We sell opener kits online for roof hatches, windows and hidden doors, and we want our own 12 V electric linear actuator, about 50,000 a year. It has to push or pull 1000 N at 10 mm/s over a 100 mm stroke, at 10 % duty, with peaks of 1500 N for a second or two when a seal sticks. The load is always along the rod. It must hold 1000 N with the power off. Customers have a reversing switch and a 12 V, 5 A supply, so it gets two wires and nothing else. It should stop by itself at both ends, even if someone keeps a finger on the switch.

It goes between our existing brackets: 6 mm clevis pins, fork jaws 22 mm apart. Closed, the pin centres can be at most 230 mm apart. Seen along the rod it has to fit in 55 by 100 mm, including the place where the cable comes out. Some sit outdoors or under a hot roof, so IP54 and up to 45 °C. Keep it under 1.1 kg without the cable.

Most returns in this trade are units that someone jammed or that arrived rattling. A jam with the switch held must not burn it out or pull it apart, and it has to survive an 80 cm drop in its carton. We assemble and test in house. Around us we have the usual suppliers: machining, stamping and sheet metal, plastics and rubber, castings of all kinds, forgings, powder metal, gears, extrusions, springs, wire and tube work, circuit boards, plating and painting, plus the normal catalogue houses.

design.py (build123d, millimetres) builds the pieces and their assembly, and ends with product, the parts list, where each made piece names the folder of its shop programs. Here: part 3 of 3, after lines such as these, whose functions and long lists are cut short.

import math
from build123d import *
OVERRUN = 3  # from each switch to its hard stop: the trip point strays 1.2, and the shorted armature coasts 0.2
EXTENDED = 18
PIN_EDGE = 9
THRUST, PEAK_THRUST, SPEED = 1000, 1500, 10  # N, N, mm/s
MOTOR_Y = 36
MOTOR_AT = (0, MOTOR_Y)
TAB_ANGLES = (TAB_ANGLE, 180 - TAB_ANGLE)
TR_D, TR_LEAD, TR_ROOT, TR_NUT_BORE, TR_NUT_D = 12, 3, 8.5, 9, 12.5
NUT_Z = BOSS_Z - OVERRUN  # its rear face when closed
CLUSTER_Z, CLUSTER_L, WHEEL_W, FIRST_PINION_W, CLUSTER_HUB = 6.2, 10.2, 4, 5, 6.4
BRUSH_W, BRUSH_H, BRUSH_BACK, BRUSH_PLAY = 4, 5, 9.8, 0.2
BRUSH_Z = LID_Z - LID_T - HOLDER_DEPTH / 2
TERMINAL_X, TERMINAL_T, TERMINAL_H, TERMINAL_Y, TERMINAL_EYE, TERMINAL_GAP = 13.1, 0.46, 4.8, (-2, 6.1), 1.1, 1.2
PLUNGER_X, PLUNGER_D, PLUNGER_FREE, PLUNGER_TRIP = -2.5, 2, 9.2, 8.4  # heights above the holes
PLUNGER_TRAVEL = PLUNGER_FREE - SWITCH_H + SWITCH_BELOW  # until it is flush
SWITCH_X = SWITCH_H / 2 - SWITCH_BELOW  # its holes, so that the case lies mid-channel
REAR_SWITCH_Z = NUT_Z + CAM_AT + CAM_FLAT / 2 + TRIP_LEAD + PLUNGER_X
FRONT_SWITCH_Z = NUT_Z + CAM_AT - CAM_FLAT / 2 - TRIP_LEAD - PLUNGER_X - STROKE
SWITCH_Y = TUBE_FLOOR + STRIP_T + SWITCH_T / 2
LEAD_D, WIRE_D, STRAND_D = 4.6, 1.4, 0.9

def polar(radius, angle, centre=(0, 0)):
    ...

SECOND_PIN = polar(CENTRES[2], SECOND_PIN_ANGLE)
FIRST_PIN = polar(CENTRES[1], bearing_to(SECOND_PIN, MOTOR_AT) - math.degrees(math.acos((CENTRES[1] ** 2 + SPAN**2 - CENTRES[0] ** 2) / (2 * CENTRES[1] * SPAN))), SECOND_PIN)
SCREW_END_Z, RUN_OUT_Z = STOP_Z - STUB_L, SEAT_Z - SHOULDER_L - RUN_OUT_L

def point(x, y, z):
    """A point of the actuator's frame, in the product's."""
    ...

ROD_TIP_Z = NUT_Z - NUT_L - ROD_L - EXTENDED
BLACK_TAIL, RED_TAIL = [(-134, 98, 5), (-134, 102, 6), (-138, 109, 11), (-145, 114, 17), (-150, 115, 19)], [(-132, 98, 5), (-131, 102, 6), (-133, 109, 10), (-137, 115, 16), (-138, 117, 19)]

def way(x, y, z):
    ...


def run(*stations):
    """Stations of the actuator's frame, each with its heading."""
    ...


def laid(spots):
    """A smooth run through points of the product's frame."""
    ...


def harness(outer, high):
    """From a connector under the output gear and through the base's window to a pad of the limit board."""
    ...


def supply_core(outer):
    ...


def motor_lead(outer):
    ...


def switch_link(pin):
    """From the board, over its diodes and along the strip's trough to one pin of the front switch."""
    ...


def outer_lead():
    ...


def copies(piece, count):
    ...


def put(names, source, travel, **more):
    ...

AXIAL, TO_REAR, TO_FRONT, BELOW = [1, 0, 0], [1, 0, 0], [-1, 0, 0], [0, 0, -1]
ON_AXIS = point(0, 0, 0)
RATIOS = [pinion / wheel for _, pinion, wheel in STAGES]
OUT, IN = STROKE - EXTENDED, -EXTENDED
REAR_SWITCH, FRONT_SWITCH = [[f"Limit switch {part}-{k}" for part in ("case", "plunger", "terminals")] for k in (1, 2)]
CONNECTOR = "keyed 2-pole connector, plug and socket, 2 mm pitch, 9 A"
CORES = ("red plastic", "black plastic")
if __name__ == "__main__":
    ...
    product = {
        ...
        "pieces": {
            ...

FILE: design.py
            "Connector contacts": {"bought": CONNECTOR, "material": "brass", "finish": "gold-plated", "grams": 0.15},
            "Cable tie": {"bought": "cable tie 2.5 x 100, nylon, 80 N", "material": "pa66", "finish": "natural white nylon", "grams": 0.3, "flexible": True},
        },
        "bodies": {
            "frame": ["Gearbox base-1"],
            "rod": ["Drive nut-1", "Push rod-1", "Rod plug-1", "Rod pin-1"],
            "screw": ["Lead screw-1", "Stop collar-1", "Collar pin-1", "Output gear-1", "Washer-1", "Lock nut-1", *copies("Screw bearing inner", 2)],
            "second cluster": ["Second cluster gear-1"],
            "first cluster": ["First cluster gear-1"],
            "rotor": ["Armature shaft-1", "Armature core-1", "Armature winding-1", "Commutator-1", "Motor pinion-1", *copies("Motor bearing inner", 2)],
            "rear plunger": ["Limit switch plunger-1"],
            "front plunger": ["Limit switch plunger-2"],
        },
        # All screws are set with threadlocker; gears, bearings, the screw's thread and the nut's flanks run in lithium grease; neither is drawn
        "joins": [
            *[[pin, "Gearbox base-1", "press"] for pin in copies("Gear pin", 2)],
            ["Circlip-1", "Gearbox base-1", "snap"],
            ["Window sleeve-1", "Gearbox base-1", "press"],
            *[[sleeve, "Front shield-1", "press"] for sleeve in copies("Lead sleeve", 2)],
            ["Rod plug-1", "Push rod-1", "press"],  # a fixture lines up their pin holes
            ["Rod pin-1", "Drive nut-1", "press"],
            *[["Collar pin-1", part, "press"] for part in ("Stop collar-1", "Lead screw-1")],
            ["Switch strip-1", "Gearbox base-1", "press"],
            ["Motor pinion-1", "Armature shaft-1", "press"],
            ["Motor bearing outer-1", "Front shield-1", "press"],  # both are light fits; the shaft's collars keep them in their blind seats
            ["Motor bearing outer-2", "Rear shield-1", "press"],
            *[[magnet, "Motor can-1", "glue"] for magnet in copies("Stator magnet", 2)],
            *[["Switch strip-1", case, "stake"] for case in copies("Limit switch case", 2)],
            ["Cap insert-1", "Front cap-1", "press"],  # pressed in hot, so that the acetal flows into its knurl
            ["Limit board-1", "Limit switch terminals-1", "solder"],
        ],
        "joints": [
            {"name": "stroke", "type": "slide", "on": "frame", "moves": "rod", "at": ON_AXIS, "axis": TO_FRONT, "range": [IN - OVERRUN, OUT + OVERRUN]},
            {"name": "screw", "type": "hinge", "on": "frame", "moves": "screw", "at": ON_AXIS, "axis": AXIAL},
            {"name": "second cluster", "type": "hinge", "on": "frame", "moves": "second cluster", "at": point(*SECOND_PIN, CLUSTER_Z), "axis": AXIAL},
            {"name": "first cluster", "type": "hinge", "on": "frame", "moves": "first cluster", "at": point(*FIRST_PIN, CLUSTER_Z), "axis": AXIAL},
            {"name": "rotor", "type": "hinge", "on": "frame", "moves": "rotor", "at": point(*MOTOR_AT, 0), "axis": AXIAL},
            {"name": "rear plunger", "type": "slide", "on": "frame", "moves": "rear plunger", "at": point(SWITCH_X - PLUNGER_FREE, SWITCH_Y, REAR_SWITCH_Z - PLUNGER_X), "axis": [0, 1, 0], "range": [0, PLUNGER_TRAVEL]},
            {"name": "front plunger", "type": "slide", "on": "frame", "moves": "front plunger", "at": point(SWITCH_X - PLUNGER_FREE, SWITCH_Y, FRONT_SWITCH_Z + PLUNGER_X), "axis": [0, 1, 0], "range": [0, PLUNGER_TRAVEL]},
        ],
        "stops": [
            {"joint": "stroke", "at": IN - OVERRUN, "between": ["Drive nut-1", "Gearbox base-1"]},
            {"joint": "stroke", "at": OUT + OVERRUN, "between": ["Drive nut-1", "Stop collar-1"]},
        ],
        "couples": [
            {"follows": "screw", "drive": "stroke", "ratio": 360 / TR_LEAD, "between": ["Lead screw-1", "Drive nut-1"]},
            {"follows": "second cluster", "drive": "screw", "ratio": -1 / RATIOS[2], "between": ["Second cluster gear-1", "Output gear-1"]},
            {"follows": "first cluster", "drive": "second cluster", "ratio": -1 / RATIOS[1], "between": ["First cluster gear-1", "Second cluster gear-1"]},
            {"follows": "rotor", "drive": "first cluster", "ratio": -1 / RATIOS[0], "between": ["Motor pinion-1", "First cluster gear-1"]},
        ],
        "followers": [
            {"joint": "rear plunger", "between": ["Limit switch plunger-1", "Drive nut-1"], "toward": -1},
            {"joint": "front plunger", "between": ["Limit switch plunger-2", "Drive nut-1"], "toward": -1},
        ],
        # The thread's lead angle of 5.2 degrees locks it at a friction of 0.09, and with the motor's drag at 0.065, so there is no brake.
        "drives": [{"joint": "stroke", "by": ["Stator magnet-1", "Armature core-1"], "rated": THRUST, "peak": PEAK_THRUST, "speed": SPEED}],
        "tools": [{"on": "Push rod-1", "at": point(0, 0, ROD_TIP_Z + PIN_EDGE), "payload_kg": 100}],
        # Red core - upper connector - limit board - rear switch - red link - front switch - black link - resettable fuse - lower connector - motor,
        # and back through the lower connector, the limit board and the upper connector to the black core. Red positive extends. There is no encoder.
        # Both switches are normally closed; a diode across each lets the rod back off it. A tripped switch shorts the motor through its open pin
        # (the front one by the blue link) and a second diode, which stops it in 0.2 mm and holds back a load that is being lowered.
        # The resettable fuse holds 5 A, and 4.1 at 45 C; it opens in seconds at a stall's current: it guards the winding against overload and jams.
        "cables": [
            {"d": LEAD_D, "finish": "black rubber", "through": outer_lead()},
            *[{"d": WIRE_D, "finish": finish, "through": laid(tail)[:-1]} for tail, finish in ((RED_TAIL, "red plastic"), (BLACK_TAIL, "black plastic"))],
            *[{"d": STRAND_D, "finish": "tin", "through": laid(tail)[-2:]} for tail in (RED_TAIL, BLACK_TAIL)],
            *[{"d": WIRE_D, "finish": finish, "through": route(outer)} for route in (supply_core, motor_lead) for outer, finish in enumerate(CORES)],
            *[{"d": WIRE_D, "finish": finish, "through": harness(outer, high)} for high in (0, 1) for outer, finish in enumerate(CORES)],
            *[{"d": WIRE_D, "finish": finish, "through": switch_link(pin)} for pin, finish in enumerate(("black plastic", "blue plastic", "red plastic"))],
            *[{"d": 0.8, "finish": "copper", "through": run(*[((side * x, MOTOR_Y, BRUSH_Z), (side, 0, 0)) for x in (BRUSH_BACK, TERMINAL_X)])} for side in (1, -1)],
        ],
        "order": [
            {"group": "brush gear", "steps": [
                {"put": ["Brush holder-1"]},
                put(copies("Brush terminal", 2), TO_REAR, 10),
                put(copies("Carbon brush", 2), TO_REAR, 10),
                put(copies("Brush spring", 2), TO_REAR, 10),  # a wire through each box's notches then holds its brush back
                put("Brush lid-1", TO_REAR, 10),
            ]},
            # The fixture that glues and magnetises the arcs locates on the can's keyway.
            {"group": "stator", "steps": [{"put": ["Motor can-1"]}, put(copies("Stator magnet", 2), TO_FRONT, 70)]},
            {"group": "motor end", "steps": [{"put": ["Rear shield-1"]}, put(["Motor bearing outer-2", "Motor bearing inner-2"], TO_REAR, 15), put("Can seal-2", TO_REAR, 10)]},
            {"group": "motor", "steps": [
                {"put": ["Front shield-1"]},
                put(["Motor bearing outer-1", "Motor bearing inner-1"], TO_FRONT, 20),
                put("@brush gear", TO_FRONT, 20),
                put(copies("Holder screw", 2), TO_FRONT, 20),
                put(["Armature shaft-1", "Armature core-1", "Armature winding-1", "Commutator-1"], TO_FRONT, 40),  # the hold-back wires are then drawn out sideways
                put("Motor pinion-1", TO_REAR, 10),  # pressed on with the shaft's free end on the anvil, so that no bearing takes the force
                put("Can seal-1", TO_FRONT, 80),
                put("@stator", TO_FRONT, 80),
                put("@motor end", TO_FRONT, 20),
                put(["Sealing washer-3", "Sealing washer-4"], TO_FRONT, 10),
                put(copies("Through bolt", 2), TO_FRONT, 80),
                put(copies("Lead sleeve", 2), TO_REAR, 10),
                put("Motor gasket-1", TO_REAR, 20),
            ]},
            {"group": "rod", "steps": [{"put": ["Push rod-1"]}, put("Rod plug-1", TO_FRONT, 25)]},
            {"group": "spindle", "steps": [
                {"put": ["Lead screw-1"]},  # its thread is greased
                put("Drive nut-1", TO_FRONT, NUT_Z - EXTENDED - SCREW_END_Z + TR_LEAD, lead=TR_LEAD, at=ON_AXIS),
                put("Stop collar-1", TO_FRONT, 15),
                put("Collar pin-1", [0, 0, 1], 20),
                put("@rod", TO_FRONT, 115),  # its last turns draw it tight on the flange; both threads are timed, so its slot then meets the pin's hole
                put("Rod pin-1", TO_REAR, 20),
            ]},
            {"group": "rear switch", "steps": [{"put": REAR_SWITCH}, put("Limit board-1", [0, 1, 0], 10)]},
            {"group": "switches", "steps": [  # links and harness are soldered here, on the bench; the links' ends are cropped to 0.6 behind the board
                {"put": ["Switch strip-1"]},
                put("@rear switch", [0, 0, 1], 10),
                put(FRONT_SWITCH, [0, 0, 1], 10),
            ]},
            {"group": "cap", "steps": [{"put": ["Front cap-1"]}, put("Cap insert-1", BELOW, 10), put("Rod seal-1", TO_FRONT, 10), put("Cap gasket-1", TO_REAR, 25)]},
            {"put": ["Gearbox base-1"]},
            put(copies("Gear pin", 2), TO_REAR, 10),
            *[put([f"Screw bearing outer-{k}", f"Screw bearing inner-{k}"], TO_REAR, 35) for k in (1, 2)],
            put("Circlip-1", TO_REAR, 20),
            put("Tube gasket-1", TO_FRONT, 20),
            put("@spindle", TO_FRONT, 40),
            put("@motor", TO_FRONT, 20),  # its plug goes ahead through the pilot hole
            put(copies("Motor screw", 2), TO_REAR, 25),
            put("@switches", BELOW, 20),  # the harness's plug and socket go ahead through the window
            put("Window sleeve-1", TO_REAR, 12),
            put("Gearbox gasket-1", TO_REAR, 25),
            put("Strain relief-1", TO_REAR, 20),
            *[put([f"Connector {part}-{k}" for part in ("plug", "socket", "contacts")], TO_REAR, 15) for k in (1, 2)],  # mated above the open base, and laid in the bay
            put(["Shim-1", "Shim-2"], TO_REAR, 20),
            put("Second cluster gear-1", TO_REAR, 20),
            put("Output gear-1", TO_REAR, 25),
            put("Washer-1", TO_REAR, 12),
            put("Lock nut-1", TO_REAR, 10),
            put("First cluster gear-1", TO_REAR, 20),
            put(["Shim-3", "Shim-4"], TO_REAR, 10),
            put("Gearbox cover-1", TO_REAR, 25),
            put(copies("Cover screw", 3), TO_REAR, 25),  # tightened to 0.6 N m
            put("Guide tube-1", TO_FRONT, 205),  # pressed onto the boss's ledges, where its holes meet those of tabs and keel
            put("Sealing washer-1", BELOW, 5),
            put("Keel screw-1", BELOW, 10),
            *[put(screw, way(*polar(1, angle), 0), 15) for screw, angle in zip(copies("Tab screw", 2), TAB_ANGLES)],
            put("@cap", TO_FRONT, 80),
            put("Sealing washer-2", BELOW, 5),
            put("Cap screw-1", BELOW, 10),
            {"put": ["Cable tie-1"], "in_place": "tied"},
        ],
        "show": [{"move": {"stroke": OUT}, "seconds": 2.6, "steady": True}, {"move": {"stroke": IN}, "seconds": 3.2, "steady": True}, {"move": {"stroke": 0}, "seconds": 0.6, "steady": True}],
        "stands": False,
        "mounted": ["Gearbox cover-1"],  # pinned by its lug
        "spec": {
            "grams": 900,
            "volts": 12, "watts": 46, "ip": 54,
            "loads": [{"on": "Push rod-1", "newtons": THRUST, "way": push, "at": point(0, 0, ROD_TIP_Z + PIN_EDGE)} for push in (TO_REAR, TO_FRONT)],
        },
    }
